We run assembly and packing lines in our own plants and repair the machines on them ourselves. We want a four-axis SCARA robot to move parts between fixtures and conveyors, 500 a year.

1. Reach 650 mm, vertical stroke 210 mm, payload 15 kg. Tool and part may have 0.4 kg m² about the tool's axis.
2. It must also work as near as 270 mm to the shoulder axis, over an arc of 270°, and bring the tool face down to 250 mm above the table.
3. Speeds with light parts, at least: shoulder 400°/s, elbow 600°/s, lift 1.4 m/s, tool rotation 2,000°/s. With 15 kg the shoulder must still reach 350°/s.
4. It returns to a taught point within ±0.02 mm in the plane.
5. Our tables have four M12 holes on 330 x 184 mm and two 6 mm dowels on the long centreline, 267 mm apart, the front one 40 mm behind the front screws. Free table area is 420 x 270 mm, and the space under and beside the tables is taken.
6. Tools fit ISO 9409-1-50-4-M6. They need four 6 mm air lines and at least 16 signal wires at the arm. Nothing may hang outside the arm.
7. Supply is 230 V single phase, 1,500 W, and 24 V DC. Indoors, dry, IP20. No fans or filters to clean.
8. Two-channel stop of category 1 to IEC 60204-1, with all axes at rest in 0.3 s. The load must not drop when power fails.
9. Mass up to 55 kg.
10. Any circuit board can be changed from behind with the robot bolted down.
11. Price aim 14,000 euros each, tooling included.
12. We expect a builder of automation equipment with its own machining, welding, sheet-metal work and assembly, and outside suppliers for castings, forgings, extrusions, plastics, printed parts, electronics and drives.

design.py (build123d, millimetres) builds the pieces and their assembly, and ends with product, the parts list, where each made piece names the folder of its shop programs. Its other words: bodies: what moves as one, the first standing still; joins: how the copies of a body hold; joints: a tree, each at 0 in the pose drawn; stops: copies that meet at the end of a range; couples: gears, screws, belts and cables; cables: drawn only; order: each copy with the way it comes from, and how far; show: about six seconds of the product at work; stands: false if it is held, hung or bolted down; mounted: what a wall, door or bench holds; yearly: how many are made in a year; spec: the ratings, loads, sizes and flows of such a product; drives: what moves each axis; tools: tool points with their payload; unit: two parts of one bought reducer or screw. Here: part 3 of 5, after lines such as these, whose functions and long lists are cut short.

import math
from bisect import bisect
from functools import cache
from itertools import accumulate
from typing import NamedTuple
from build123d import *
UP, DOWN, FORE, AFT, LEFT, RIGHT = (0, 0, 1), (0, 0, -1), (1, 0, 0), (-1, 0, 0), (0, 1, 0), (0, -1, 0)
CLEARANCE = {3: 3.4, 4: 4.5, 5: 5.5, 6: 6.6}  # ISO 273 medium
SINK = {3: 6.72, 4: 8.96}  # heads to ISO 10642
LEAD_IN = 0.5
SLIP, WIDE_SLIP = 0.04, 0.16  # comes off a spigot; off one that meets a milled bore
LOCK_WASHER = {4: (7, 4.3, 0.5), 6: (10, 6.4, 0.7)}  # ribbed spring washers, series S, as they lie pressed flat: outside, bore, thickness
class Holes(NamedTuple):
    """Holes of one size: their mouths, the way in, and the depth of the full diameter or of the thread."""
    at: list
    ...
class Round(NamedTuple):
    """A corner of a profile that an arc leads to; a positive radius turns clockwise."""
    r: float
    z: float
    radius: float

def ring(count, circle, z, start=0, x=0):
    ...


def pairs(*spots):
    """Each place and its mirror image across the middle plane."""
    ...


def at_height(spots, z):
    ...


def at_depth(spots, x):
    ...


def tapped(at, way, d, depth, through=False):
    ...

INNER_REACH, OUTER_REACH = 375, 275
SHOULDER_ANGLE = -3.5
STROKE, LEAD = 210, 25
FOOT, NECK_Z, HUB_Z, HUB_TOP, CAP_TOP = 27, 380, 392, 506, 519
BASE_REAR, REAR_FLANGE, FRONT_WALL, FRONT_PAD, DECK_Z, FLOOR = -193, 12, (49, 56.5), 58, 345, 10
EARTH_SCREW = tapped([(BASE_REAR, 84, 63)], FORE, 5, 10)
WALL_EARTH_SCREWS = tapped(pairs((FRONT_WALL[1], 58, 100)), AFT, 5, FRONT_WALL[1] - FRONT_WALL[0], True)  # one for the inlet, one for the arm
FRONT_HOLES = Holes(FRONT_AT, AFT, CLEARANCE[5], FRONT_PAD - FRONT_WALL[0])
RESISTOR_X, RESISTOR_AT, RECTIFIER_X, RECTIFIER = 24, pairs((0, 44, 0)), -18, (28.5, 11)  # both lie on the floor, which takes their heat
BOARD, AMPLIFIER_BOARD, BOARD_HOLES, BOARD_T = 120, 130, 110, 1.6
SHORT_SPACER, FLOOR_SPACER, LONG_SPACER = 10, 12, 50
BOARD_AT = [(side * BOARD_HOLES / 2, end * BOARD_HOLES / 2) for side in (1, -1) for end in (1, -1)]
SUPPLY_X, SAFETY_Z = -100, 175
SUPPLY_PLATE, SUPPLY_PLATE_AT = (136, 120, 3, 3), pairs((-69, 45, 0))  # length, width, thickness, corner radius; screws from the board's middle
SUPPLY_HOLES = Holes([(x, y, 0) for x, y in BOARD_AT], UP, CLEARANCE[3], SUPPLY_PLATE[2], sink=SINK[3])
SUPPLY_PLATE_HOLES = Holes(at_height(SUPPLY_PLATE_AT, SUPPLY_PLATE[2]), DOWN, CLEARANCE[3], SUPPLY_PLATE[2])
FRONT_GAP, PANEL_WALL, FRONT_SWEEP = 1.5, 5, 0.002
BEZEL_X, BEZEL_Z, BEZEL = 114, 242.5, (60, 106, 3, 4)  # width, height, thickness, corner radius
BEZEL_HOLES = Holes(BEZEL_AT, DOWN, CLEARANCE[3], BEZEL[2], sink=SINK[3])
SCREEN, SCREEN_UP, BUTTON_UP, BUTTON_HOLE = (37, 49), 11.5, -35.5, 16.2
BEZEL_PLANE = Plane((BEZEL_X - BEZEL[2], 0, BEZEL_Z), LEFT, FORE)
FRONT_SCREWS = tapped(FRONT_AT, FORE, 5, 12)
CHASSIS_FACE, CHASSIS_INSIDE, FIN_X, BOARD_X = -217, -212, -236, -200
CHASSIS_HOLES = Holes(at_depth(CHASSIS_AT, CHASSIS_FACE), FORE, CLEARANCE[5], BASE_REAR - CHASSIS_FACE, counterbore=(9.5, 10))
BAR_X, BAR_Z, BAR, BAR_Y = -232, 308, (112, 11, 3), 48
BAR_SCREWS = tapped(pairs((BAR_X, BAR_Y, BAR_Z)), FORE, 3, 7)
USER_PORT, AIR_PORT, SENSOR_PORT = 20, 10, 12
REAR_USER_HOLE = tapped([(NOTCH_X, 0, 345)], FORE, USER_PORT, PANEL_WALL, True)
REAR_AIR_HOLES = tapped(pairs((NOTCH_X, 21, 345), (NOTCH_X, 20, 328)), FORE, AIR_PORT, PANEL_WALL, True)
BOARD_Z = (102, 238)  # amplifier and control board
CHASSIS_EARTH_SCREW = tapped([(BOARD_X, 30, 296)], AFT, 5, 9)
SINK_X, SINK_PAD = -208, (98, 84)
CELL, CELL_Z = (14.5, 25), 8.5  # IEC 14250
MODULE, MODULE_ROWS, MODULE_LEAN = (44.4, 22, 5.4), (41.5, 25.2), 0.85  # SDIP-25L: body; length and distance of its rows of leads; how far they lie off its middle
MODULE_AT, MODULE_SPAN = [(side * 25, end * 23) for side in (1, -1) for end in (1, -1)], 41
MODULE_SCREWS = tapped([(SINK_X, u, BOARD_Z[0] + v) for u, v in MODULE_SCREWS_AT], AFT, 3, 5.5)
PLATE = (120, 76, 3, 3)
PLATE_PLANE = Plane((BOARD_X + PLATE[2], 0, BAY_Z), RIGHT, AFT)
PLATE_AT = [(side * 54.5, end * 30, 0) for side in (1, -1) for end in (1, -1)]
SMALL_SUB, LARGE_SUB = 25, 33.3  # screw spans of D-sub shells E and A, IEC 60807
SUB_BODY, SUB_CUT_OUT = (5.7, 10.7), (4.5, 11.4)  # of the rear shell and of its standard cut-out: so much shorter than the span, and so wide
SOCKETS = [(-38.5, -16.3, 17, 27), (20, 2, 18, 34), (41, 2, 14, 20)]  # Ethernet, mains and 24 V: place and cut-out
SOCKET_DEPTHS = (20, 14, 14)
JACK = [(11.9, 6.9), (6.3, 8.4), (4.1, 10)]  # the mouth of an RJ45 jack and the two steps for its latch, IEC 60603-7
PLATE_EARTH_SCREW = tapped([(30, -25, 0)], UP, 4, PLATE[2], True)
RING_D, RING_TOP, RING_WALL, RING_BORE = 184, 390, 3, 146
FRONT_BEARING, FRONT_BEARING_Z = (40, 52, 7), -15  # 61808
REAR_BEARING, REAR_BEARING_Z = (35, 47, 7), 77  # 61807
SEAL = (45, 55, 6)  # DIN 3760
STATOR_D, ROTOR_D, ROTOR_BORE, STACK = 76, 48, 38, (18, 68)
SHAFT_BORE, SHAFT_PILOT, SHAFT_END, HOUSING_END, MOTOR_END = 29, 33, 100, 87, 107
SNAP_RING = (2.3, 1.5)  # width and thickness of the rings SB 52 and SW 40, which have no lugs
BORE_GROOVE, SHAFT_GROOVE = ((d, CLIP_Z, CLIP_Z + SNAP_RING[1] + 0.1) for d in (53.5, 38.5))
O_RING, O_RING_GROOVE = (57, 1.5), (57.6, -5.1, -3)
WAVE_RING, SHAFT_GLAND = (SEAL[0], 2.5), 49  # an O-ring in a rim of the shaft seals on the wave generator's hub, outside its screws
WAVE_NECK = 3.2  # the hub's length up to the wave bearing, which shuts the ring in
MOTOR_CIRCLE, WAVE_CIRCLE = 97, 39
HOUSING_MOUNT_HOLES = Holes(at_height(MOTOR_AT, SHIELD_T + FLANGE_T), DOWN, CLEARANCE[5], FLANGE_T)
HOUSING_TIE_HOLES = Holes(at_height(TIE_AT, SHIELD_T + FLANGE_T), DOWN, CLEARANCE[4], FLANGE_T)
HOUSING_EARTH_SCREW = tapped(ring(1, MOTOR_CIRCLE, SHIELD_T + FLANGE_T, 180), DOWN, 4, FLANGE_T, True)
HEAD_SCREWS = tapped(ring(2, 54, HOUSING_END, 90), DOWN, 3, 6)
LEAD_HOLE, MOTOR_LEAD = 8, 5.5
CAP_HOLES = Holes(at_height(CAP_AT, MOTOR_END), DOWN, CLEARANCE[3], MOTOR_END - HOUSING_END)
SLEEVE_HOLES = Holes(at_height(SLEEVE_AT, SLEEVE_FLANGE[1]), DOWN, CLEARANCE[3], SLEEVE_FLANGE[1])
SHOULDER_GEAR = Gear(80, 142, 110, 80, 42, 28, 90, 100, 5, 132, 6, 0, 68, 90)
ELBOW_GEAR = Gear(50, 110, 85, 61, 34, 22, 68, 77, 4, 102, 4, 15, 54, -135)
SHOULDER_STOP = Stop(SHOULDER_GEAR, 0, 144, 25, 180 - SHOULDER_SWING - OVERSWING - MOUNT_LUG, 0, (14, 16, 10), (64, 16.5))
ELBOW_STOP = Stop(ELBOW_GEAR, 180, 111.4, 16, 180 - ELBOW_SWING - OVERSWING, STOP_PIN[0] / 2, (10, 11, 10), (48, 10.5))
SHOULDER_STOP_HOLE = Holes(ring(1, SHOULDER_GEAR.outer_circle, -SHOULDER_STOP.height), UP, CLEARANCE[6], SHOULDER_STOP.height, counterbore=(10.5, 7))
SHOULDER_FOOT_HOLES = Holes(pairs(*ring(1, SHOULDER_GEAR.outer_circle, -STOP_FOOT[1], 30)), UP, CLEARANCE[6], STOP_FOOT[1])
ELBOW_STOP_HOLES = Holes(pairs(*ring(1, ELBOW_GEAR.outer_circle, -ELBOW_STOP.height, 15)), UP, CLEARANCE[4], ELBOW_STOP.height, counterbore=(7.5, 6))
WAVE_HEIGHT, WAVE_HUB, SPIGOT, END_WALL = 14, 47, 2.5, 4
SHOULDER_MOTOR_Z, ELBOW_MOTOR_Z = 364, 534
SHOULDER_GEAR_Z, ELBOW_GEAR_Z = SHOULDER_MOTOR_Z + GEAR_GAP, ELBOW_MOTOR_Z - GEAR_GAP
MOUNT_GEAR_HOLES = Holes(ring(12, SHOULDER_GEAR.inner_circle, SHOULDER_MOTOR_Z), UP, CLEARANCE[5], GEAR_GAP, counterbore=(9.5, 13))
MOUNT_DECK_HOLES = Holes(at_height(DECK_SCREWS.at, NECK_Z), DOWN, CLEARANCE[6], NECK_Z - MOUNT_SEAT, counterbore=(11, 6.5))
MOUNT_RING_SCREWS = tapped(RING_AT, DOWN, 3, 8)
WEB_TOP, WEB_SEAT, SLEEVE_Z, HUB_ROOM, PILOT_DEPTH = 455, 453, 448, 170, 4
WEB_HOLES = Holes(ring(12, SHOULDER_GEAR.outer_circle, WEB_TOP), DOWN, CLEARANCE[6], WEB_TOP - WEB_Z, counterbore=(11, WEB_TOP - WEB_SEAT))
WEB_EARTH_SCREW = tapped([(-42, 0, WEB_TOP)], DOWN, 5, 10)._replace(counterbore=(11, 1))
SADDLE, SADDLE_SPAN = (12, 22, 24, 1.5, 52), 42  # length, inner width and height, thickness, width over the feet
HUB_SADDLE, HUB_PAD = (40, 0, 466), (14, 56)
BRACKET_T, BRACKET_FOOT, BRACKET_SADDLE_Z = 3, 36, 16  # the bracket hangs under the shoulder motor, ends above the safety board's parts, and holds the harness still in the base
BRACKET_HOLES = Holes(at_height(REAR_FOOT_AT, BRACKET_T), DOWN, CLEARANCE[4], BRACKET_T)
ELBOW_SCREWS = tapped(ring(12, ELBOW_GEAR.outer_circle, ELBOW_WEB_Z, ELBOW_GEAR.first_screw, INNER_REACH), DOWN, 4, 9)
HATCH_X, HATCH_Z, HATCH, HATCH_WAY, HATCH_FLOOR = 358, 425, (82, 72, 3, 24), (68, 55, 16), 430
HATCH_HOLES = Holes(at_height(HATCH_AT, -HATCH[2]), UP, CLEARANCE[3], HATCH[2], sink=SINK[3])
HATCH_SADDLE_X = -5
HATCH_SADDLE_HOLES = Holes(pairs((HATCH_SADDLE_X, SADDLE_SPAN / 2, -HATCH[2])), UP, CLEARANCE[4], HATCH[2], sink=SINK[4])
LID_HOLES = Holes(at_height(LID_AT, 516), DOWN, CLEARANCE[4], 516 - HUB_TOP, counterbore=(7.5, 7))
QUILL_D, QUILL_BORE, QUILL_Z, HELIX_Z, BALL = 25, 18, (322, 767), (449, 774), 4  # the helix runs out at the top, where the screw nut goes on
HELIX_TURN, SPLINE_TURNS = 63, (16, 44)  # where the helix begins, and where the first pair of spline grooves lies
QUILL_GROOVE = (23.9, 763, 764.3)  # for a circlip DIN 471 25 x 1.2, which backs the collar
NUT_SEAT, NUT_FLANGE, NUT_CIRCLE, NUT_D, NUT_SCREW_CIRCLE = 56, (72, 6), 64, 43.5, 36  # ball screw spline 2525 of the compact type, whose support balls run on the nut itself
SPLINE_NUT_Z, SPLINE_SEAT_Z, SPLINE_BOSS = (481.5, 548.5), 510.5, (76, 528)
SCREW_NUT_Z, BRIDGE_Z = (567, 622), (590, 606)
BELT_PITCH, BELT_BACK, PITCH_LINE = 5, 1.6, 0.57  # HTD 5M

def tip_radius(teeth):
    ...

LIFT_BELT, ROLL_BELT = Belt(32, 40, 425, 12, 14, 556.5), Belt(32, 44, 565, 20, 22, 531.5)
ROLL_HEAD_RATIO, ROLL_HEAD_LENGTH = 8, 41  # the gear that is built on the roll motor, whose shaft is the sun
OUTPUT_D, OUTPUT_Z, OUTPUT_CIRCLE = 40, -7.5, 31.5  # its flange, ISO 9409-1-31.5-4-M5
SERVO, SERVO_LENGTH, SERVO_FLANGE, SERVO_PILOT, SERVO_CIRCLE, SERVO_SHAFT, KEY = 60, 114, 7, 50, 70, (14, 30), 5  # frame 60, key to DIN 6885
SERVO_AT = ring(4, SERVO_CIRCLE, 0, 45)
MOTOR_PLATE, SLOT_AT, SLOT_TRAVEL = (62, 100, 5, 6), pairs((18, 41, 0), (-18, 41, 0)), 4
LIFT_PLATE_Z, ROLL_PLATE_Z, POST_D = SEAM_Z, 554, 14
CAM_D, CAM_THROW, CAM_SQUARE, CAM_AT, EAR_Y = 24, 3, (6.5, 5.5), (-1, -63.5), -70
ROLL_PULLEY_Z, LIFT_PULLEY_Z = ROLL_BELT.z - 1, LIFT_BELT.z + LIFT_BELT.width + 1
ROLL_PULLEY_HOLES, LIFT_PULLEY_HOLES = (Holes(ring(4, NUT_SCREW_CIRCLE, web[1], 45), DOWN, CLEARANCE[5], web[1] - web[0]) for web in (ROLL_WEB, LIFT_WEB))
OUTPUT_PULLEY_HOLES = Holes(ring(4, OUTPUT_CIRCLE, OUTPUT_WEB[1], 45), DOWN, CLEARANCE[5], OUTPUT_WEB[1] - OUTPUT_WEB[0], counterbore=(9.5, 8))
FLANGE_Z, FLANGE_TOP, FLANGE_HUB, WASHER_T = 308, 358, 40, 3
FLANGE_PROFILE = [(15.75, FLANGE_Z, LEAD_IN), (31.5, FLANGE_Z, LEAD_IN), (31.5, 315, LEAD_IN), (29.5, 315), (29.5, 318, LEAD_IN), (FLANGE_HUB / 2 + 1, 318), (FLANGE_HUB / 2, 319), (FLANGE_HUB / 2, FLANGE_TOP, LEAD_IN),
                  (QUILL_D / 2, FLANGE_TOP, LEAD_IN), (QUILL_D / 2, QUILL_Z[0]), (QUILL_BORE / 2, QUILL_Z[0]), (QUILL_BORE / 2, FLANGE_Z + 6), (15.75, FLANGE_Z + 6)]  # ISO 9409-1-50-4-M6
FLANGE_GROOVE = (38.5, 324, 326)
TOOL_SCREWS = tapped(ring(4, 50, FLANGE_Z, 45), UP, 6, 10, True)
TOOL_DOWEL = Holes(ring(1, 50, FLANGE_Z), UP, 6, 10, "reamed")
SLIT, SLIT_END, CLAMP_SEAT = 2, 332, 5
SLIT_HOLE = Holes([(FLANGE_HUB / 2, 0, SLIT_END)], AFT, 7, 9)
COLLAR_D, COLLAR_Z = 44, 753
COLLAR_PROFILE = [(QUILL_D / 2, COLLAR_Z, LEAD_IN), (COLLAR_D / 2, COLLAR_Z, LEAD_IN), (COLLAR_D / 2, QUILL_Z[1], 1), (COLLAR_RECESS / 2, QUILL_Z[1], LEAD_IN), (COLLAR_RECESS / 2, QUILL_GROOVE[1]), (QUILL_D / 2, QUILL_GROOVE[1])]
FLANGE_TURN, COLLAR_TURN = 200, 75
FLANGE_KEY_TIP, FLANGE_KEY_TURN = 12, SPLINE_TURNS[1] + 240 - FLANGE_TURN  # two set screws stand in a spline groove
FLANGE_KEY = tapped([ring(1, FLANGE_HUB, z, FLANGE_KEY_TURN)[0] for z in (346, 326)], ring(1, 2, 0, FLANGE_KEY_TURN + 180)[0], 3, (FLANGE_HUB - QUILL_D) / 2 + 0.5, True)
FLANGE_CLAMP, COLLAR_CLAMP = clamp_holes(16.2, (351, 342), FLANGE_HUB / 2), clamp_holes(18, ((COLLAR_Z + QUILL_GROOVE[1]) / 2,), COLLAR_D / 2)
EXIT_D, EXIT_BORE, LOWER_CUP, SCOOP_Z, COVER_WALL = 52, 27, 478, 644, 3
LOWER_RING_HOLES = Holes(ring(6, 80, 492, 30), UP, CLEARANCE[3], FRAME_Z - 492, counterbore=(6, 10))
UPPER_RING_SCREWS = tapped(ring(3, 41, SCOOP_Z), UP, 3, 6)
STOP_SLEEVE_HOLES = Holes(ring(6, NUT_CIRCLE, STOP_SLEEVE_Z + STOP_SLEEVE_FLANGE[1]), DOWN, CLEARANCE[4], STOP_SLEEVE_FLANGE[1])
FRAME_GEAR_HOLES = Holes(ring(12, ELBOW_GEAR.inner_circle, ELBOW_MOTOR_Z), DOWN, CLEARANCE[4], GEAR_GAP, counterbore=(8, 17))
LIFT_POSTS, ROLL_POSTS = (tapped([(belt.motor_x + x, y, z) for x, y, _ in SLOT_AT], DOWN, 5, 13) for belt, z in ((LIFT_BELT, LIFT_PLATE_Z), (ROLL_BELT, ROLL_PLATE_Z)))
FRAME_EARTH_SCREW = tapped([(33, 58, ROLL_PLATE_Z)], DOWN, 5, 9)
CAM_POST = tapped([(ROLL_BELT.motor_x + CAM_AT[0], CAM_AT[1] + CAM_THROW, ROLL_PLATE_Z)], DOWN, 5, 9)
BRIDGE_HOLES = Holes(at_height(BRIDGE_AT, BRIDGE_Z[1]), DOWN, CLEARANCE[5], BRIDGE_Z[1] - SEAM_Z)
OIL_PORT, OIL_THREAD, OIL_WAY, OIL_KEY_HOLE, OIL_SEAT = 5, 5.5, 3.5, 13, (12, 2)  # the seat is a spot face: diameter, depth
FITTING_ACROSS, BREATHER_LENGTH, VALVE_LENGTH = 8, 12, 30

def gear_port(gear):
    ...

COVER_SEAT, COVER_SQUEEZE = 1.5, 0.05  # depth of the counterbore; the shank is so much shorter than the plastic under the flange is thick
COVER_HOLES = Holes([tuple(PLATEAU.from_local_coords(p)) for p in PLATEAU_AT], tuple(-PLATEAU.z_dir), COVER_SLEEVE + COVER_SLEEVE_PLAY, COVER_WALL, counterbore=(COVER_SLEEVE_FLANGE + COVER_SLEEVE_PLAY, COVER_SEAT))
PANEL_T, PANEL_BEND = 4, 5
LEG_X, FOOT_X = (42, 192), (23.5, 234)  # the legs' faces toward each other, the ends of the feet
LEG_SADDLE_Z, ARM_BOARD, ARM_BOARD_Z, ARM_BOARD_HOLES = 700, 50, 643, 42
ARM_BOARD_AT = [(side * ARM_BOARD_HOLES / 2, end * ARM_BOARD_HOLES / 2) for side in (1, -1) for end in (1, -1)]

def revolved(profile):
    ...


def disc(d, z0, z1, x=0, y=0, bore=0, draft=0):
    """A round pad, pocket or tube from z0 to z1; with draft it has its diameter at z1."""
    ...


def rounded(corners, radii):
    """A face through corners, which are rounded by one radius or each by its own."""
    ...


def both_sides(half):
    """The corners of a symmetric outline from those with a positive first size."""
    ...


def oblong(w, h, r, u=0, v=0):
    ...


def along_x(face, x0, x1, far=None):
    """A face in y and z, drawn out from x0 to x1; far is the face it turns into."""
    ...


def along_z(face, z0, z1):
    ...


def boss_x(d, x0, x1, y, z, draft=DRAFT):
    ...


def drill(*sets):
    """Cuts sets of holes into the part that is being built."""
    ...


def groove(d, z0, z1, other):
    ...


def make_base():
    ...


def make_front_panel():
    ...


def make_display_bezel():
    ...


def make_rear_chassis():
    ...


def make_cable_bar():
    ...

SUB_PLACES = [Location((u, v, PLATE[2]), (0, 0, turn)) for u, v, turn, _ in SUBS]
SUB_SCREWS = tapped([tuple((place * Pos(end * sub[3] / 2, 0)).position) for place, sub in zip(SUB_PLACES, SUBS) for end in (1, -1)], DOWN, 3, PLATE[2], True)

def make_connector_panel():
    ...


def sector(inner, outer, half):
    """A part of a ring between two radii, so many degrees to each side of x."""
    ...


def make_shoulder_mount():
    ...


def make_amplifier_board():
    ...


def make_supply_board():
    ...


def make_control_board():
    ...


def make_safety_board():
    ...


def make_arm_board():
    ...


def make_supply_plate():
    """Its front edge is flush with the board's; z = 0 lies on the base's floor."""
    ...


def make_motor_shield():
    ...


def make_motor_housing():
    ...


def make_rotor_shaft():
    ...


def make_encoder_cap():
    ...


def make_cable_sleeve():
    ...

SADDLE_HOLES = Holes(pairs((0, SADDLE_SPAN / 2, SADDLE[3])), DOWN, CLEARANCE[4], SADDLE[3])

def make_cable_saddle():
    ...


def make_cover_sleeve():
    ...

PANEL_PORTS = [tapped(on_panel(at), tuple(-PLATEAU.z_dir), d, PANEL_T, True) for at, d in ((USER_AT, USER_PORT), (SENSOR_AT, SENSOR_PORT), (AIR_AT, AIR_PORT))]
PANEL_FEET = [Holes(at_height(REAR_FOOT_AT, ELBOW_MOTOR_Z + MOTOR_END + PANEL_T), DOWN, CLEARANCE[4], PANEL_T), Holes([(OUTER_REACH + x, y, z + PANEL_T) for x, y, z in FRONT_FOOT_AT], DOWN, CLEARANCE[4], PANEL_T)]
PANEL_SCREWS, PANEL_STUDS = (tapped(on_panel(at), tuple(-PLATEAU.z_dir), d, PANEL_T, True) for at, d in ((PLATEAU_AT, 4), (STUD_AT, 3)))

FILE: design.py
def make_tool_flange():
    with BuildPart() as part:
        add(revolved(FLANGE_PROFILE))
        groove(*FLANGE_GROOVE, FLANGE_HUB + 1)
        add(along_z(oblong(FLANGE_HUB / 2, SLIT, 0, FLANGE_HUB / 2), SLIT_END, FLANGE_TOP), mode=Mode.SUBTRACT)
        drill(SLIT_HOLE, TOOL_SCREWS, TOOL_DOWEL, FLANGE_KEY, *FLANGE_CLAMP)
    return part.part


def make_top_collar():
    with BuildPart() as part:
        add(revolved(COLLAR_PROFILE))
        add(along_z(oblong(COLLAR_D / 2, SLIT, 0, COLLAR_D / 2), COLLAR_Z, QUILL_Z[1]), mode=Mode.SUBTRACT)
        drill(*COLLAR_CLAMP)
    return part.part


# ---- Bought parts, drawn simply to their sizes
def socket(across, z0, z1):
    with BuildSketch(Plane.XY.offset(z0)) as sketch:
        RegularPolygon(across / 2, 6, major_radius=False)
    extrude(sketch.sketch, z1 - z0, mode=Mode.SUBTRACT)


@cache
def make_screw(name):
    """A socket screw by its standard and size, such as ISO4762 M4x12."""
    standard, size = name.split()
    d, length = (int(n) for n in size[1:].split("x"))
    r, tip, key = d / 2, 0.12 * d, {3: 2.5, 4: 3, 5: 4, 6: 5}[d]
    shank = [(0, -length), (r, -length, tip)]
    with BuildPart() as part:
        if standard == "ISO4762":
            head = {3: 5.5, 4: 7, 5: 8.5, 6: 10}[d] / 2
            add(revolved([*shank, (r, 0), (head, 0), (head, d, d / 10), (0, d)]))
            socket(key, 0.45 * d, d)
        elif standard == "ISO7380":
            add(revolved([*shank, (r, 0), (0.95 * d, 0), (0.95 * d, d / 12), Round(0.39 * d, 0.55 * d, -d), (0, 0.55 * d)]))
            socket(key - 0.5, 0.2 * d, 0.55 * d)
        elif standard == "ISO10642":
            add(revolved([*shank, (r, r - SINK[d] / 2), (SINK[d] / 2, 0), (0, 0)]))
            socket(key - 0.5, -0.44 * d, 0)
        else:
            add(revolved([*shank, (r, 0), (0, 0)]))
            socket(r, -0.58 * d, 0)
    return part.part


def make_dowel(d, length):
    with BuildPart() as part:
        add(revolved([(0, 0), (d / 2, 0, d / 10), (d / 2, length, d / 10), (0, length)]))
    return part.part


def make_spacer(length, across=5.5, stud=6):
    """Without a stud it is tapped right through."""
    with BuildPart() as part:
        with BuildSketch():
            RegularPolygon(across / 2, 6, major_radius=False)
        extrude(amount=length)
        if stud:
            add(disc(3, -stud, 0))
        add(disc(3, max(length - 8, 1) if stud else 0, length), mode=Mode.SUBTRACT)
    return part.part


def make_ring(d, bore_d, z0, z1):
    with BuildPart() as part:
        add(disc(d, z0, z1, bore=bore_d))
    return part.part


def ball_track(r, width):
    return [(r, width / 2 - 1), (r - 0.8, width / 2), (r, width / 2 + 1)]


def make_bearing_inner(d, outside, width):
    with BuildPart() as part:
        add(revolved([(d / 2, 0, 0.3), (d / 2 + 1.9, 0), *ball_track(d / 2 + 1.9, width), (d / 2 + 1.9, width), (d / 2, width, 0.3)]))
    return part.part


def make_bearing_outer(d, outside, width):
    with BuildPart() as part:
        add(revolved([(outside / 2, 0, 0.3), (outside / 2, width, 0.3), (outside / 2 - 1.9, width), (outside / 2 - 1.9, width - 0.3), (d / 2 + 1.95, width - 0.3), *ball_track(d / 2 + 1.95, width)[::-1], (d / 2 + 1.95, 0.3), (outside / 2 - 1.9, 0.3), (outside / 2 - 1.9, 0)]))
    return part.part


def make_snap_ring(bore_d):
    width, thickness = SNAP_RING
    with BuildPart() as part:
        add(disc(bore_d + 2 * width, 0, thickness, bore=bore_d))
        add(along_z(oblong(bore_d, 5, 0, bore_d / 2), 0, thickness), mode=Mode.SUBTRACT)
    return part.part


def make_quill_circlip():
    r = QUILL_GROOVE[0] / 2
    with BuildPart() as part:
        with BuildSketch():
            with Locations((-0.6, 0)):
                Circle(r + 2.4)
            add(sector(r, r + 4.4, 24))
            Circle(r, mode=Mode.SUBTRACT)
            add(oblong(2 * r, 3, 0, r), mode=Mode.SUBTRACT)
            with Locations(*pairs((r + 1.8, 3.7, 0))):
                Circle(1, mode=Mode.SUBTRACT)
        extrude(amount=1.2, dir=UP)
    return part.part


def make_shaft_seal():
    shaft, outside, width = SEAL
    with BuildPart() as part:
        add(revolved([(outside / 2, 0), (outside / 2, width, 0.4), (shaft / 2 + 0.8, width), (shaft / 2 + 0.8, 3), (shaft / 2, 1.8), (shaft / 2, 1.2), (shaft / 2 + 1, 0.5), (shaft / 2 + 2, 1), (shaft / 2 + 2, width - 1.5), (outside / 2 - 1.5, width - 1.5), (outside / 2 - 1.5, 0)]))
    return part.part


def make_o_ring(bore_d, cord):
    with BuildPart() as part:
        Torus((bore_d + cord) / 2, cord / 2)
    return part.part


def make_stator():
    low, high = STACK
    with BuildPart() as part:
        add(revolved([(ROTOR_D / 2 + 0.5, low), (25, low), (25, low - 5, 1.5), (36, low - 5, 1.5), (36, low), ((STATOR_D - SLIP) / 2, low), ((STATOR_D - SLIP) / 2, high), (36, high), (36, high + 7, 1.5), (25, high + 7, 1.5), (25, high), (ROTOR_D / 2 + 0.5, high)]))
    return part.part


def make_encoder_head():
    with BuildPart() as part:
        add(disc(62, HOUSING_END, HOUSING_END + 5, bore=41))
        add(along_z(oblong(7, 12, 0, -27.5), HOUSING_END + 5, HOUSING_END + 10))
        drill(Holes(at_height(HEAD_SCREWS.at, HOUSING_END + 5), DOWN, CLEARANCE[3], 5))
    return part.part


def make_encoder_disc():
    with BuildPart() as part:
        add(revolved([(REAR_BEARING[0] / 2 + 0.02, REAR_BEARING_Z + REAR_BEARING[2]), (19.25, REAR_BEARING_Z + REAR_BEARING[2]), (19.25, HOUSING_END + 5.8), (23, HOUSING_END + 5.8), (23, SHAFT_END - 3), (REAR_BEARING[0] / 2 + 0.02, SHAFT_END - 3)]))
    return part.part


def gear_holes(gear):
    """The holes of a strain wave gear: in its circular spline, and through its output ring."""
    inner, outer = ring(12, gear.inner_circle, 0), ring(12, gear.outer_circle, gear.height, gear.first_screw)
    ring_holes = tapped(outer, DOWN, gear.outer_screw, gear.ring, True) if gear is SHOULDER_GEAR else Holes(outer, DOWN, CLEARANCE[gear.outer_screw], gear.ring)
    return tapped(inner, UP, gear.inner_screw, 12), ring_holes


def raceway(gear, play):
    r, z = gear.spline / 2 + play, gear.height - gear.ring / 2 - 2
    return [(r, z - 3), (r + 3, z), (r, z + 3)]


def make_circular_spline(gear):
    teeth, top = gear.wave / 2 + 1.15, gear.height - 4.1
    with BuildPart() as part:
        add(revolved([(gear.pilot / 2, 0), (gear.spline / 2, 0), *raceway(gear, 0), (gear.spline / 2, top), (teeth + 1.5, top), (teeth + 1.5, WAVE_HEIGHT), (teeth, WAVE_HEIGHT), (teeth, 3), (gear.pilot / 2, 3)]))
        drill(gear_holes(gear)[0])
    return part.part


def make_flexspline(gear):
    """The flexspline with the outer ring of the crossed roller bearing, and the end wall that seals on the wave generator's hub."""
    cup, free, r, lip, wall = gear.wave / 2 + 0.05, gear.height - gear.ring, (gear.outer - SLIP) / 2, WAVE_HUB / 2 + 0.05, gear.height - END_WALL
    with BuildPart() as part:
        add(revolved([(gear.spline / 2 + 0.05, free), (r, free, LEAD_IN), (r, gear.height, LEAD_IN), (lip, gear.height), (lip, wall), (cup, wall), (cup, 3.2), (cup + 1.05, 3.2), (cup + 1.05, wall),
                      (gear.spline / 2 + 0.05, wall), *raceway(gear, 0.05)[::-1]]))
        drill(gear_holes(gear)[1], gear_port(gear))
    return part.part


def wave_holes(gear):
    top = gear.height - 1
    return Holes(ring(4, WAVE_CIRCLE, top, 45), DOWN, CLEARANCE[3], top, counterbore=(6, top - WAVE_HEIGHT))


def make_wave_generator(gear):
    top = wave_holes(gear).depth
    with BuildPart() as part:
        add(revolved([(SHAFT_BORE / 2, 3), (SHAFT_PILOT / 2, 3), (SHAFT_PILOT / 2, 0), (SEAL[0] / 2, 0, LEAD_IN), (SEAL[0] / 2, WAVE_NECK), (gear.wave / 2, WAVE_NECK), (gear.wave / 2, WAVE_HEIGHT),
                      (WAVE_HUB / 2, WAVE_HEIGHT), (WAVE_HUB / 2, top), (SHAFT_BORE / 2, top)]))
        drill(wave_holes(gear))
    return part.part


def oil_fitting(hexagon, top):
    """Stands on its sealing ring at z = 0, with its thread below; top: the profile above its hexagon."""
    with BuildPart() as part:
        add(revolved([(0, -END_WALL), (OIL_PORT / 2, -END_WALL, LEAD_IN), (OIL_PORT / 2, 0), (FITTING_ACROSS / 2 - 0.1, 0), (FITTING_ACROSS / 2 - 0.1, hexagon), *top]))
        with BuildSketch(Plane.XY.offset(1)):
            RegularPolygon(FITTING_ACROSS / 2, 6, major_radius=False)
        extrude(amount=hexagon - 1)
        add(disc(2.5, -END_WALL, hexagon - 1), mode=Mode.SUBTRACT)
    return part.part


def make_breather():
    with BuildPart() as part:
        add(oil_fitting(6, [(3.5, 6), (3.5, BREATHER_LENGTH, 1), (0, BREATHER_LENGTH)]))
        add(disc(2.5, 0, BREATHER_LENGTH - 2), mode=Mode.SUBTRACT)
        with Locations((0, 0, BREATHER_LENGTH - 3.5)):
            Cylinder(0.75, FITTING_ACROSS, rotation=(90, 0, 0), mode=Mode.SUBTRACT)
    return part.part


def make_drain_valve():
    """It stands shut."""
    return oil_fitting(22, [(2, 22), (2, 26), (2.5, 26), (2, VALVE_LENGTH), (1.25, VALVE_LENGTH), (1.25, 23), (0, 23)])


def make_bumper(width, height, thickness):
    with BuildPart() as part:
        add(along_z(oblong(height, width, 1), 0, thickness))
    return part.part


def make_grommet():
    with BuildPart() as part:
        add(revolved([(MOTOR_LEAD / 2, -6), (LEAD_HOLE / 2, -6, LEAD_IN), (LEAD_HOLE / 2, 0), (LEAD_HOLE / 2 + 1, 0), (LEAD_HOLE / 2 + 1, 1.5, LEAD_IN), (MOTOR_LEAD / 2, 1.5)]))
    return part.part


SERVO_HOLES = Holes(at_height(SERVO_AT, SERVO_FLANGE), DOWN, CLEARANCE[5], SERVO_FLANGE)
SERVO_PLUG = (14, SERVO / 2 + 4, SERVO_LENGTH - 32)  # where a lead leaves its plug
OUTPUT_THREADS = tapped(ring(4, OUTPUT_CIRCLE, OUTPUT_Z, 45), UP, 5, 9)


def make_servo_case(head=0):
    """head: the length of a planetary gear that is built on the motor."""
    end, plug_z = head + SERVO_LENGTH, head + SERVO_PLUG[2]
    with BuildPart() as part:
        add(along_z(oblong(SERVO, SERVO, 3), 0, end - 18))
        add([along_z(oblong(15.5, 15.5, 2, 1.12 * x, 1.12 * y), SERVO_FLANGE, end) for x, y, _ in SERVO_AT], mode=Mode.SUBTRACT)
        add([disc(SERVO_PILOT, -3, 0), revolved([(0, end - 18), (28, end - 18), (28, end, 3), (0, end)])])
        add([along_z(oblong(2 * SERVO_PLUG[0], 9, 2, 0, side * (SERVO_PLUG[1] - 0.5)), plug_z - 6, plug_z + 6) for side in (1, -1)])
        add([disc(SERVO_SHAFT[0] + 0.06, -3, head + 16), disc(30.2, head + 15.9, head + 66.1)], mode=Mode.SUBTRACT)
        if head:
            add([disc(OUTPUT_D + 0.02, -3, 8), disc(OUTPUT_D + 2.2, 7.9, 20.1)], mode=Mode.SUBTRACT)
        drill(SERVO_HOLES)
    return part.part


def make_servo_rotor():
    with BuildPart() as part:
        add([disc(SERVO_SHAFT[0] - 0.02, -SERVO_SHAFT[1], 16), disc(30, 16, 66)])
        add(along_z(oblong(4, KEY - SLIP, 0, SERVO_SHAFT[0] / 2), 1 - SERVO_SHAFT[1], -6))
    return part.part


def make_planet_carrier():
    with BuildPart() as part:
        add(revolved([(10, OUTPUT_Z), ((OUTPUT_D - SLIP) / 2, OUTPUT_Z, LEAD_IN), ((OUTPUT_D - SLIP) / 2, 8), (OUTPUT_D / 2 + 1, 8), (OUTPUT_D / 2 + 1, 20), (0, 20), (0, OUTPUT_Z + 4), (10, OUTPUT_Z + 4)]))
        drill(OUTPUT_THREADS)
    return part.part


def make_sun_shaft():
    """The roll motor's rotor, whose shaft ends in the sun."""
    with BuildPart() as part:
        add([disc(SERVO_SHAFT[0] - 0.02, 20.2, ROLL_HEAD_LENGTH + 16), disc(30, ROLL_HEAD_LENGTH + 16, ROLL_HEAD_LENGTH + 66)])
    return part.part


def make_belt(belt):
    span, small, large = OUTER_REACH - belt.motor_x, tip_radius(belt.motor_teeth), tip_radius(belt.nut_teeth)
    lean = (large - small) / span
    with BuildPart() as part:
        with BuildSketch():
            for back, mode in ((BELT_BACK, Mode.ADD), (0, Mode.SUBTRACT)):
                a, b = (Vector(x - (r + back) * lean, (r + back) * math.sqrt(1 - lean ** 2)) for x, r in ((-span, small), (0, large)))
                with BuildLine():
                    Line(a, b)
                    ThreePointArc(b, (large + back, 0), (b.X, -b.Y))
                    Line((b.X, -b.Y), (a.X, -a.Y))
                    ThreePointArc((a.X, -a.Y), (-span - small - back, 0), a)
                make_face(mode=mode)
        extrude(amount=belt.width)
    return part.part


SPLINE_AT = [p for turn in SPLINE_TURNS for p in ring(3, QUILL_D + 2.2, 0, turn)]


def make_quill():
    with BuildPart() as part:
        add(revolved([(QUILL_BORE / 2, QUILL_Z[0]), *((QUILL_D / 2 - 0.01, z, 0.8) for z in QUILL_Z), (QUILL_BORE / 2, QUILL_Z[1])]))
        path = Helix(LEAD, LEAD, QUILL_D / 2 + 0.7, mode=Mode.PRIVATE)
        with BuildSketch(Plane.XZ, mode=Mode.PRIVATE) as ball:
            with Locations((QUILL_D / 2 + 0.7, 0)):
                Circle(BALL / 2)
        turn = Solid.sweep((Plane.XZ * ball.sketch_local).face(), path, is_frenet=True)
        for k in range(round((HELIX_Z[1] - HELIX_Z[0]) / LEAD)):
            add(Pos(0, 0, HELIX_Z[0] + k * LEAD) * Rot(0, 0, HELIX_TURN) * turn, mode=Mode.SUBTRACT)
        add([disc(BALL, *QUILL_Z, x, y) for x, y, _ in SPLINE_AT], mode=Mode.SUBTRACT)
        groove(*QUILL_GROOVE, QUILL_D + 1)
    return part.part


NUT_HOLES = Holes(ring(6, NUT_CIRCLE, -NUT_FLANGE[1]), UP, CLEARANCE[4], NUT_FLANGE[1])
SPLINE_NUT, SCREW_NUT = tuple(z - SPLINE_SEAT_Z for z in SPLINE_NUT_Z), tuple(BRIDGE_Z[1] - z for z in SCREW_NUT_Z[::-1])


def make_nut_bearing():
    """The outer ring of a nut's support bearing; z = 0 is its seat, and the pulley lies above."""
    r, top = NUT_D / 2 + 0.03, SPLINE_BOSS[1] - SPLINE_SEAT_Z
    with BuildPart() as part:
        add(revolved([(r, -NUT_FLANGE[1]), (NUT_FLANGE[0] / 2, -NUT_FLANGE[1], LEAD_IN), (NUT_FLANGE[0] / 2, 0), ((NUT_SEAT - SLIP) / 2, 0), ((NUT_SEAT - SLIP) / 2, top, LEAD_IN), (r, top), (r, 13.05), (r + 2.5, 13.05), (r + 2.5, -1.05), (r, -1.05)]))
        drill(NUT_HOLES)
    return part.part


def nut_threads(ends):
    return tapped(ring(4, NUT_SCREW_CIRCLE, ends[1], 45), DOWN, 5, 10)


def make_nut(ends, splined):
    with BuildPart() as part:
        add([disc(NUT_D - SLIP, *ends, bore=QUILL_D + 0.06), disc(NUT_D + 5 - SLIP, -1, 13, bore=NUT_D - 1)])
        if splined:
            add([disc(BALL - 0.08, ends[0] + 2, ends[1] - 2, x, y) for x, y, _ in SPLINE_AT])
        drill(nut_threads(ends))
    return part.part


def make_port(thread, d, height, bore_d, rear):
    """A round connector or air fitting that screws into its panel, whose face is z = 0."""
    r = d / 2
    with BuildPart() as part:
        add(revolved([(bore_d / 2, -rear), (thread / 2 - 0.7, -rear), (thread / 2 - 0.7, -PANEL_WALL), (thread / 2, -PANEL_WALL), (thread / 2, 0), (r + 0.4, 0), (r + 0.4, 4, 0.4), (r - 0.8, 4), (r - 0.8, 5.5), (r, 5.5),
                      (r, height - 4), (r - 0.6, height - 3.5), (r, height - 3), (r, height, LEAD_IN), (r - 1.6, height), (r - 1.6, height - 1.5), (bore_d / 2, height - 1.5)]))
        if bore_d > 6:
            add(disc(bore_d + 0.2, -rear, height - 6))
    return part.part


def make_d_sub(span):
    with BuildPart() as part:
        add([along_z(oblong(span + 6, 12.5, 1), 0, 0.8), along_z(oblong(span - SUB_BODY[0], SUB_BODY[1], 2), -12, 0)])
        shell = [(span / 2 - 4, 4.2), (span / 2 - 5.5, -4.2)]
        add(along_z(rounded(both_sides(shell), 2), 0.8, 6.5))
        add(along_z(rounded(both_sides([(u - 0.8, v * 0.82) for u, v in shell]), 1.4), 2, 6.5), mode=Mode.SUBTRACT)
        drill(Holes([(end * span / 2, 0, 0.8) for end in (1, -1)], DOWN, 3.1, 0.8))
    return part.part


def make_snap_socket(w, h, depth, jacks=False):
    """A socket that snaps into the connector panel by two barbed tongues; with jacks, two of them lie back to back."""
    with BuildPart() as part:
        add([along_z(oblong(w + 3, h + 3, 1), 0, 3), along_z(oblong(w, h, 0), -depth, 0)])
        for side in (1, -1):
            add(along_z(oblong(w + 1, 1.2, 0, 0, side * (h / 2 - 1.4)), -depth, -1), mode=Mode.SUBTRACT)
            add(along_x(rounded([(side * h / 2, -PLATE[2] - 0.05), (side * (h / 2 + 0.6), -PLATE[2] - 0.05), (side * h / 2, -7)], 0), -w / 4, w / 4))
        mouths = [oblong(wide, high, 0, 0, side * (1 + high / 2)) for wide, high in JACK for side in (1, -1)] if jacks else [oblong(w - 4, h - 8, 1)]
        add([along_z(face, 7 - depth, 3) for face in mouths], mode=Mode.SUBTRACT)
    return part.part


def make_display():
    with BuildPart() as part:
        add([along_z(oblong(*SCREEN, 0), 0, BEZEL[2] - 0.3), along_z(oblong(SCREEN[0] + 5, SCREEN[1] + 6, 4), -8, 0)])
    return part.part


def make_brake_button():
    with BuildPart() as part:
        add(revolved([(0, -24), (7, -24), (7, -10), (8, -10), (8, 0), (9, 0), (9, 9), Round(5, 13, -4), (0, 13)]))
        with BuildSketch():
            RegularPolygon(11.5, 6, rotation=30)
        extrude(amount=4)
    return part.part


def make_hexagon_nut(d, across, height):
    with BuildPart() as part:
        with BuildSketch():
            RegularPolygon(across / 2, 6, major_radius=False)
            Circle(d / 2, mode=Mode.SUBTRACT)
        extrude(amount=height)
    return part.part


def make_power_module():
    """Lies under the amplifier board on its two rows of leads, those for the motor toward +y; the slots at its ends take the screws."""
    foot = SINK_X - BOARD_X
    with BuildPart() as part:
        add(along_z(oblong(*MODULE[:2], 1), foot, foot + MODULE[2]))
        add(along_z(oblong(MODULE_ROWS[0], MODULE_ROWS[1] + 0.6, 0, 0, MODULE_LEAN), foot + 3, foot + 3.6))
        add([along_z(oblong(MODULE_ROWS[0], 0.6, 0, 0, MODULE_LEAN + side * MODULE_ROWS[1] / 2), foot + 3, 0) for side in (1, -1)])
        add([along_z(oblong(6, 3.2, 1.5, end * (MODULE_SPAN / 2 + 1.4)), foot, 0) for end in (1, -1)], mode=Mode.SUBTRACT)
    return part.part


def make_backup_battery():
    with BuildPart() as part:
        add(boss_x(CELL[0], -CELL[1] / 2, CELL[1] / 2, 0, CELL_Z, 0))
    return part.part


def make_battery_holder():
    """Two contacts at the ends, and two jaws that reach past the cell's middle."""
    d, length = CELL
    with BuildPart() as part:
        add(along_z(oblong(length + 9, d + 2, 1), 0, CELL_Z + 3.5))
        add([boss_x(d, -length / 2, length / 2, 0, CELL_Z, 0), *(along_z(oblong(length / 3, d + 3, 0, end * length / 3), 4, 2 * d) for end in (1, -1))], mode=Mode.SUBTRACT)
    return part.part


def make_braking_resistor():
    with BuildPart() as part:
        add([along_z(oblong(40, 100, 2), 0, 2), along_z(oblong(40, 76, 2), 2, 20)])
        add([along_z(oblong(2.5, 80, 0, x), 16, 20) for x in range(-15, 16, 6)], mode=Mode.SUBTRACT)
        drill(Holes(at_height(RESISTOR_AT, 2), DOWN, CLEARANCE[4], 2))
    return part.part


RECTIFIER_TABS = pairs((9, 9, RECTIFIER[1] + 10), (-9, 9, RECTIFIER[1] + 10))  # two for the mains, then plus and minus


def make_rectifier():
    with BuildPart() as part:
        add(along_z(oblong(RECTIFIER[0], RECTIFIER[0], 2), 0, RECTIFIER[1]))
        add([along_z(oblong(6.3, 0.8, 0, x, y), RECTIFIER[1], z) for x, y, z in RECTIFIER_TABS])
        drill(Holes([(0, 0, RECTIFIER[1])], DOWN, CLEARANCE[5], RECTIFIER[1]))
    return part.part


# ---- Where everything stands
HERE = Location()
INNER = Rot(0, 0, SHOULDER_ANGLE)
OUTER = INNER * Pos(INNER_REACH, 0, 0)
QUILL = OUTER * Pos(OUTER_REACH, 0, 0)
OVER = Rot(180, 0, 0)
MOTORS = [Pos(0, 0, SHOULDER_MOTOR_Z) * OVER, OUTER * Pos(0, 0, ELBOW_MOTOR_Z)]
GEARS = [Pos(0, 0, SHOULDER_GEAR_Z), OUTER * Pos(0, 0, ELBOW_GEAR_Z) * OVER]
GEAR_OUTPUTS = [INNER * GEARS[0], GEARS[1]]
STOPS = [(stop, output * Rot(0, 0, stop.middle) * Pos(0, 0, stop.gear.height - stop.gear.ring)) for stop, output in zip((SHOULDER_STOP, ELBOW_STOP), GEAR_OUTPUTS)]
BUMPERS = [place * Location(Plane((*stop.on_flank(side, stop.buffer_at[0]), -stop.buffer_at[1]), UP, ring(1, 2, 0, side * (stop.meets + 90))[0])) for stop, place in STOPS for side in (1, -1)]
SLEEVES = [INNER * Pos(0, 0, SLEEVE_Z), MOTORS[1] * Pos(0, 0, MOTOR_END)]
HATCH_PLACE = INNER * Pos(HATCH_X, 0, HATCH_Z)
BRACKET = MOTORS[0] * Pos(0, 0, MOTOR_END)
SADDLES = [INNER * Pos(HUB_SADDLE), HATCH_PLACE * Pos(HATCH_SADDLE_X, 0, 0), OUTER * Location(Plane((LEG_X[0] - PANEL_T, 0, LEG_SADDLE_Z), UP, AFT)), BRACKET * Location(Plane((SADDLE[2] / 2, 0, BRACKET_SADDLE_Z), UP, AFT))]
LIFT_PLATE, ROLL_PLATE = OUTER * Pos(LIFT_BELT.motor_x, 0, LIFT_PLATE_Z), OUTER * Pos(ROLL_BELT.motor_x, 0, ROLL_PLATE_Z)
CAM = ROLL_PLATE * Pos(*CAM_AT)
SERVOS = [plate * Pos(0, 0, MOTOR_PLATE[2]) for plate in (LIFT_PLATE, ROLL_PLATE)]
MOTOR_PULLEYS = [OUTER * Pos(LIFT_BELT.motor_x, 0, LIFT_BELT.z - 1.5), OUTER * Pos(ROLL_BELT.motor_x, 0, ROLL_PULLEY_Z + ROLL_BELT.face) * OVER]
NUTS = [QUILL * Pos(0, 0, BRIDGE_Z[1]) * OVER, QUILL * Pos(0, 0, SPLINE_SEAT_Z)]
NUT_PULLEYS = [QUILL * Pos(0, 0, LIFT_PULLEY_Z) * OVER, QUILL * Pos(0, 0, ROLL_PULLEY_Z)]
FLANGE, COLLAR = QUILL * Rot(0, 0, FLANGE_TURN), QUILL * Rot(0, 0, COLLAR_TURN)
BEZEL_PLACE, PLATE_PLACE = Location(BEZEL_PLANE), Location(PLATE_PLANE)
BAR_PLACE = Location(Plane((BAR_X, 0, BAR_Z), RIGHT, AFT))
AMPLIFIER, CONTROL = Location(Plane((BOARD_X, 0, BOARD_Z[0]), LEFT, FORE)), Location(Plane((BOARD_X + LONG_SPACER, 0, BOARD_Z[1]), LEFT, FORE))
SUPPLY_PLATE_PLACE = Pos(SUPPLY_X, 0, FLOOR)
SUPPLY, SAFETY = Pos(SUPPLY_X, 0, FLOOR + SUPPLY_PLATE[2] + FLOOR_SPACER), Location(Plane((FRONT_WALL[0] - SHORT_SPACER, 0, SAFETY_Z), RIGHT, AFT))
ARM = OUTER * Location(Plane((LEG_X[1] + PANEL_T + SHORT_SPACER, 0, ARM_BOARD_Z), LEFT, FORE))
MODULES = [AMPLIFIER * Pos(u, v) * Rot(0, 0, 0 if v > 0 else 180) for u, v in MODULE_AT]
RESISTOR_PLACE, RECTIFIER_PLACE = Pos(RESISTOR_X, 0, FLOOR), Pos(RECTIFIER_X, 0, FLOOR)
BATTERY_AT = (-38, 24)
# Plugs on the boards
PLUGS = {"amplifier": {"bus": (-58, 0), "shoulder": (-25, 58.5), "elbow": (25, 58.5), "lift": (-25, -58.5), "roll": (25, -58.5), "control": (61, -21)},
         "supply": {"rectifier": (52, -23.2), "bus": (-52, 0), "resistor": (12, 6), "control": (11, -55)},
         "safety": {"inlet": (35, -46), "mains": (-25, -26), "control": (-30, 53), "system": (34, 53), "pendant": (10, 53), "resistor": (-10, 53)},
         "control": {"24 V": (-50, 6), "pendant": (11, -32), "inputs": (21, -2), "outputs": (2, -2), "Ethernet": (36, -53),
                     "amplifier": (4, -53), "safety": (-15, -53), "supply": (-34, -53), "encoder": (-38, 52), "arm": (-14, 52), "display": (28, 52), "button": (44, 52)},
         "arm": {"bus": (0, 19), "elbow": (-18, 0), "lift": (18, 4), "roll": (0, -19)}}
POWER_PLUGS, POWER_PLUG_HEIGHT = {"amplifier": ("bus", "shoulder", "elbow", "lift", "roll"), "supply": ("rectifier", "bus", "resistor"), "safety": ("inlet", "mains")}, 15


def seats(place, holes, out=0):
    """Where screws stand in holes: on the counterbore's floor, or so far outside the mouth."""
    way = Vector(holes.way)
    return [place * Location(Plane(Vector(p) + way * (holes.counterbore[1] - out), z_dir=-way)) for p in holes.at]


def on_board(place, holes=BOARD_AT, z=BOARD_T):
    return [place * Pos(u, v, z) for u, v in holes]


EARTHS = [*(Location(Plane(p, z_dir=AFT)) for p in at_depth(WALL_EARTH_SCREWS.at, FRONT_WALL[0])), *seats(INNER, WEB_EARTH_SCREW), *seats(OUTER, FRAME_EARTH_SCREW), *seats(HERE, CHASSIS_EARTH_SCREW)]
SMALL_EARTHS = [*(seats(motor, HOUSING_EARTH_SCREW)[0] for motor in MOTORS), *seats(PLATE_PLACE, PLATE_EARTH_SCREW)]
# These screws clamp less than their own diameter, so each has a ribbed spring washer under its head.
SHORT_GRIPS = {"resistor": (4, [RESISTOR_PLACE * Pos(x, y, 2) for x, y, _ in RESISTOR_AT]), "shoulder cap": (4, seats(INNER, LID_HOLES)), "shoulder stop foot": (6, seats(STOPS[0][1], SHOULDER_FOOT_HOLES))}
LOCKED = {use: [place * Pos(0, 0, LOCK_WASHER[d][2]) for place in places] for use, (d, places) in SHORT_GRIPS.items()}
# Each set of screws: its use, its size, the body it moves with, its places. All get medium thread locker but the earth screws, those of the amplifier board and those that touch plastics.
SCREWS = [
    ("resistor", "ISO4762 M4x12", "base", LOCKED["resistor"]),
    ("rectifier", "ISO4762 M5x20", "base", [RECTIFIER_PLACE * Pos(0, 0, RECTIFIER[1])]),

    ("supply spacers", "ISO10642 M3x8", "base", seats(SUPPLY_PLATE_PLACE, SUPPLY_HOLES)),
    ("supply plate", "ISO7380 M3x8", "base", seats(SUPPLY_PLATE_PLACE, SUPPLY_PLATE_HOLES)),
    ("supply", "ISO7380 M3x6", "base", on_board(SUPPLY)),
    ("safety", "ISO7380 M3x6", "base", on_board(SAFETY)),
    ("amplifier", "ISO7380 M3x6", "base", on_board(AMPLIFIER)),
    ("modules", "ISO7380 M3x10", "base", seats(HERE, MODULE_SCREWS, MODULE[2])),
    ("control", "ISO7380 M3x6", "base", on_board(CONTROL)),
    ("connector panel", "ISO7380 M3x8", "base", [PLATE_PLACE * Pos(p) * OVER for p in PLATE_AT]),
    ("cable bar", "ISO7380 M3x8", "base", seats(HERE, BAR_SCREWS, BAR[2])),
    ("chassis", "ISO4762 M5x25", "base", seats(HERE, CHASSIS_HOLES)),
    ("earth", "ISO4762 M5x10", "base", seats(HERE, EARTH_SCREW, 1)),
    *((f"{use} earth", "ISO4762 M5x8", body, [place * Pos(0, 0, 1) for place in places])
      for use, body, places in (("base", "base", EARTHS[:2]), ("inner link", "inner link", EARTHS[2:3]), ("outer link", "outer link", EARTHS[3:4]), ("chassis", "base", EARTHS[4:]))),
    *((f"{use} earth", size, body, [place * Pos(0, 0, 0.8)])
      for use, size, body, place in zip(("shoulder motor", "elbow motor", "connector panel"), ("ISO7380 M4x6", "ISO7380 M4x6", "ISO7380 M4x5"), ("base", "outer link", "base"), SMALL_EARTHS)),
    ("bezel", "ISO10642 M3x8", "base", seats(BEZEL_PLACE, BEZEL_HOLES)),
    ("front panel", "ISO4762 M5x20", "base", seats(HERE, FRONT_SCREWS, FRONT_HOLES.depth)),
    ("deck", "ISO4762 M6x16", "base", seats(HERE, MOUNT_DECK_HOLES)),
    ("guard ring", "ISO7380 M3x16", "base", seats(HERE, MOUNT_RING_SCREWS, RING_TOP - NECK_Z)),
    ("shoulder spline", "ISO4762 M5x30", "base", seats(HERE, MOUNT_GEAR_HOLES)),
    ("shoulder output", "ISO4762 M6x25", "inner link", seats(INNER, WEB_HOLES)),
    ("shoulder stop", "ISO4762 M6x30", "inner link", seats(STOPS[0][1], SHOULDER_STOP_HOLE)),
    ("shoulder stop foot", "ISO7380 M6x16", "inner link", LOCKED["shoulder stop foot"]),
    ("shoulder cap", "ISO4762 M4x12", "inner link", LOCKED["shoulder cap"]),
    ("elbow output", "ISO4762 M4x30", "inner link", seats(INNER, ELBOW_SCREWS._replace(at=sorted(ELBOW_SCREWS.at)[2:]), ELBOW_GEAR.ring)),
    ("elbow stop", "ISO4762 M4x40", "inner link", seats(STOPS[1][1], ELBOW_STOP_HOLES)),
    ("elbow cover", "ISO10642 M3x8", "inner link", seats(HATCH_PLACE, HATCH_HOLES)),
    ("elbow spline", "ISO4762 M4x25", "outer link", seats(OUTER, FRAME_GEAR_HOLES)),
    *(row for joint, body, link, motor, place, gear, sleeve in zip(("shoulder", "elbow"), ("base", "outer link"), ("inner link", "outer link"), MOTORS, GEARS, (SHOULDER_GEAR, ELBOW_GEAR), SLEEVES) for row in (
        (f"{joint} motor", "ISO4762 M5x25", body, seats(motor, HOUSING_MOUNT_HOLES)),
        (f"{joint} shield", "ISO4762 M4x16", body, seats(motor, HOUSING_TIE_HOLES)),
        (f"{joint} encoder", "ISO4762 M3x10", body, seats(motor, HEAD_SCREWS, 5)),
        (f"{joint} encoder cap", "ISO4762 M3x25", body, seats(motor, CAP_HOLES)),
        (f"{joint} wave", "ISO4762 M3x20", f"{joint} rotor", seats(place, wave_holes(gear))),
        (f"{joint} sleeve", "ISO4762 M3x10", link, seats(sleeve, SLEEVE_HOLES)))),
    ("hub saddle", "ISO7380 M4x8", "inner link", seats(SADDLES[0], SADDLE_HOLES)),
    ("elbow saddle", "ISO10642 M4x10", "inner link", seats(HATCH_PLACE, HATCH_SADDLE_HOLES)),
    ("leg saddle", "ISO7380 M4x6", "outer link", seats(SADDLES[2], SADDLE_HOLES)),
    ("bracket", "ISO7380 M4x8", "base", seats(BRACKET, BRACKET_HOLES)),
    ("base saddle", "ISO7380 M4x6", "base", seats(SADDLES[3], SADDLE_HOLES)),
    ("screw nut", "ISO4762 M4x20", "outer link", seats(QUILL, STOP_SLEEVE_HOLES)),
    ("spline nut", "ISO4762 M4x14", "outer link", seats(NUTS[1], NUT_HOLES)),
    ("lift pulley", "ISO4762 M5x12", "screw nut", seats(NUT_PULLEYS[0], LIFT_PULLEY_HOLES)),
    ("roll pulley", "ISO7380 M5x12", "spline nut", seats(NUT_PULLEYS[1], ROLL_PULLEY_HOLES)),
    ("lift key", "ISO4026 M4x6", "lift rotor", [MOTOR_PULLEYS[0] * Location(Plane((-SERVO_SHAFT[0] / 2 - 6, 0, LIFT_BELT.face / 2), z_dir=AFT))]),
    ("roll output", "ISO4762 M5x20", "roll carrier", seats(MOTOR_PULLEYS[1], OUTPUT_PULLEY_HOLES)),
    ("lift motor", "ISO4762 M5x12", "outer link", seats(SERVOS[0], SERVO_HOLES)),
    ("roll motor", "ISO4762 M5x12", "outer link", seats(SERVOS[1], SERVO_HOLES)),
    ("cam", "ISO7380 M5x12", "outer link", seats(OUTER, CAM_POST, MOTOR_PLATE[2])),
    ("lift plate", "ISO4762 M5x16", "outer link", seats(OUTER, LIFT_POSTS, MOTOR_PLATE[2] + 1)),
    ("roll plate", "ISO4762 M5x16", "outer link", seats(OUTER, ROLL_POSTS, MOTOR_PLATE[2] + 1)),
    ("bridge", "ISO4762 M5x45", "outer link", seats(QUILL, BRIDGE_HOLES)),
    ("panel feet", "ISO7380 M4x10", "outer link", [seat for holes in PANEL_FEET for seat in seats(OUTER, holes)]),
    ("panel earth", "ISO4762 M3x6", "outer link", seats(OUTER, PANEL_STUDS)),
    ("arm board", "ISO7380 M3x6", "outer link", on_board(ARM, ARM_BOARD_AT)),
    ("cover", "ISO10642 M4x8", "outer link", seats(OUTER, COVER_HOLES, COVER_SEAT)),
    ("upper ring", "ISO7380 M3x8", "outer link", seats(QUILL, UPPER_RING_SCREWS, COVER_WALL)),
    ("lower ring", "ISO4762 M3x10", "outer link", seats(QUILL, LOWER_RING_HOLES)),
    ("flange key", "ISO4026 M3x6", "quill", seats(FLANGE, FLANGE_KEY, FLANGE_KEY_TIP + 6 - FLANGE_HUB / 2)),
    ("flange", "ISO4762 M4x12", "quill", seats(FLANGE, FLANGE_CLAMP[0])),
    ("collar", "ISO4762 M4x12", "quill", seats(COLLAR, COLLAR_CLAMP[0]))]
WASHERS = [*seats(HERE, EARTH_SCREW), *seats(OUTER, LIFT_POSTS, MOTOR_PLATE[2]), *seats(OUTER, ROLL_POSTS, MOTOR_PLATE[2]), *EARTHS]
SCREW_NAMES = {"ISO4762": "Cap screw", "ISO7380": "Button screw", "ISO10642": "Countersunk screw", "ISO4026": "Set screw"}


def screw_name(size):
    return f"{SCREW_NAMES[size.split()[0]]} {size.split()[1]}"


def screws_of(size):
    return [place * make_screw(size) for _, its_size, _, places in SCREWS if its_size == size for place in places]


def lock_washers(size):
    return [place * make_ring(*LOCK_WASHER[d][:2], 0, LOCK_WASHER[d][2]) for d, places in SHORT_GRIPS.values() if d == size for place in places]


def named(piece, *numbers):
    return [f"{piece}-{n}" for n in numbers]


def screws(*uses):
    """The names of the screws with those uses."""
    counts, out = {}, []
    for use, size, _, places in SCREWS:
        first = counts.get(size, 0) + 1
        counts[size] = first + len(places) - 1
        out += named(screw_name(size), *range(first, first + len(places))) if use in uses else []
    return out


if __name__ == "__main__":
    shield, housing, rotor_shaft, encoder_cap, sleeve, saddle = make_motor_shield(), make_motor_housing(), make_rotor_shaft(), make_encoder_cap(), make_cable_sleeve(), make_cable_saddle()
    stator, rotor, encoder_head, encoder_disc = make_stator(), make_ring(ROTOR_D, ROTOR_BORE, *STACK), make_encoder_head(), make_encoder_disc()
    front_inner, front_outer, rear_inner, rear_outer = (make(*size) for size in (FRONT_BEARING, REAR_BEARING) for make in (make_bearing_inner, make_bearing_outer))
    bore_clip, shaft_clip, seal, o_ring = make_snap_ring(BORE_GROOVE[0] - 2 * SNAP_RING[0]), make_snap_ring(SHAFT_GROOVE[0]), make_shaft_seal(), make_o_ring(*O_RING)
    wave_ring, breather, drain_valve = make_o_ring(*WAVE_RING), make_breather(), make_drain_valve()
    bumper, elbow_bumper, nut_bearing, power_module = make_bumper(*SHOULDER_STOP.buffer), make_bumper(*ELBOW_STOP.buffer), make_nut_bearing(), make_power_module()
    floor_spacer, small_washer, cover_sleeve = make_spacer(FLOOR_SPACER, stud=0), make_ring(9, 4.3, 0, 0.8), make_cover_sleeve()
    short_spacer, long_spacer, jack_screw, washer, bridge_dowel = make_spacer(SHORT_SPACER), make_spacer(LONG_SPACER), make_spacer(5, 4.75, 5), make_ring(10, 5.3, 0, 1), make_dowel(4, 12)
    user_port, air_port, stop_washer = make_port(USER_PORT, 21, 18, 17, 8), make_port(AIR_PORT, 11.6, 16, 6, 8), make_ring(38, QUILL_D - 0.6, 0, WASHER_T)
    small_sub, large_sub, saddle_nut, grommet = make_d_sub(SMALL_SUB), make_d_sub(LARGE_SUB), make_hexagon_nut(4, 7, 3.2), make_grommet()
    assembly = Compound(children=[
        HERE * make_base(),  # Base-1
        HERE * make_front_panel(),  # Front panel-1
        BEZEL_PLACE * make_display_bezel(),  # Display bezel-1
        BEZEL_PLACE * Pos(0, SCREEN_UP, 0) * make_display(),  # Display-1
        BEZEL_PLACE * Pos(0, BUTTON_UP, BEZEL[2]) * make_brake_button(),  # Brake button-1
        BEZEL_PLACE * Pos(0, BUTTON_UP, 0) * make_hexagon_nut(16, 19, -3),  # Button nut-1
        HERE * make_rear_chassis(),  # Rear chassis-1
        BAR_PLACE * make_cable_bar(),  # Cable bar-1
        PLATE_PLACE * make_connector_panel(),  # Connector panel-1
        *[PLATE_PLACE * place * small_sub for place in SUB_PLACES[:2]],  # Small D-sub
        *[PLATE_PLACE * place * large_sub for place in SUB_PLACES[2:]],  # Large D-sub
        *[place * jack_screw for place in seats(PLATE_PLACE, SUB_SCREWS, 0.8)],  # Jack screw
        PLATE_PLACE * Pos(*SOCKETS[0][:2], PLATE[2]) * make_snap_socket(*SOCKETS[0][2:], SOCKET_DEPTHS[0], True),  # Ethernet socket-1
        PLATE_PLACE * Pos(*SOCKETS[1][:2], PLATE[2]) * make_snap_socket(*SOCKETS[1][2:], SOCKET_DEPTHS[1]),  # Mains inlet-1
        PLATE_PLACE * Pos(*SOCKETS[2][:2], PLATE[2]) * make_snap_socket(*SOCKETS[2][2:], SOCKET_DEPTHS[2]),  # DC inlet-1
        *[place * user_port for place in seats(HERE, REAR_USER_HOLE) + seats(OUTER, PANEL_PORTS[0])],  # User connector
        *[place * air_port for place in seats(HERE, REAR_AIR_HOLES) + seats(OUTER, PANEL_PORTS[2])],  # Air fitting
        seats(OUTER, PANEL_PORTS[1])[0] * make_port(SENSOR_PORT, 13.5, 14, 9, 8),  # Sensor socket-1
        AMPLIFIER * make_amplifier_board(),  # Amplifier board-1
        *[place * power_module for place in MODULES],  # Power module
        CONTROL * make_control_board(),  # Control board-1
        CONTROL * Pos(*BATTERY_AT, BOARD_T) * make_battery_holder(),  # Battery holder-1
        CONTROL * Pos(*BATTERY_AT, BOARD_T) * make_backup_battery(),  # Backup battery-1
        SUPPLY * make_supply_board(),  # Supply board-1
        SUPPLY_PLATE_PLACE * make_supply_plate(),  # Supply plate-1
        SAFETY * make_safety_board(),  # Safety board-1
        ARM * make_arm_board(),  # Arm board-1
        *[place * short_spacer for board, holes in ((SAFETY, BOARD_AT), (ARM, ARM_BOARD_AT)) for place in on_board(board, holes, -SHORT_SPACER)],  # Short spacer
        *[place * long_spacer for place in on_board(CONTROL, BOARD_AT, -LONG_SPACER)],  # Long spacer
        *[place * floor_spacer for place in on_board(SUPPLY, BOARD_AT, -FLOOR_SPACER)],  # Floor spacer
        RESISTOR_PLACE * make_braking_resistor(),  # Braking resistor-1
        RECTIFIER_PLACE * make_rectifier(),  # Rectifier-1
        HERE * make_shoulder_mount(),  # Shoulder mount-1
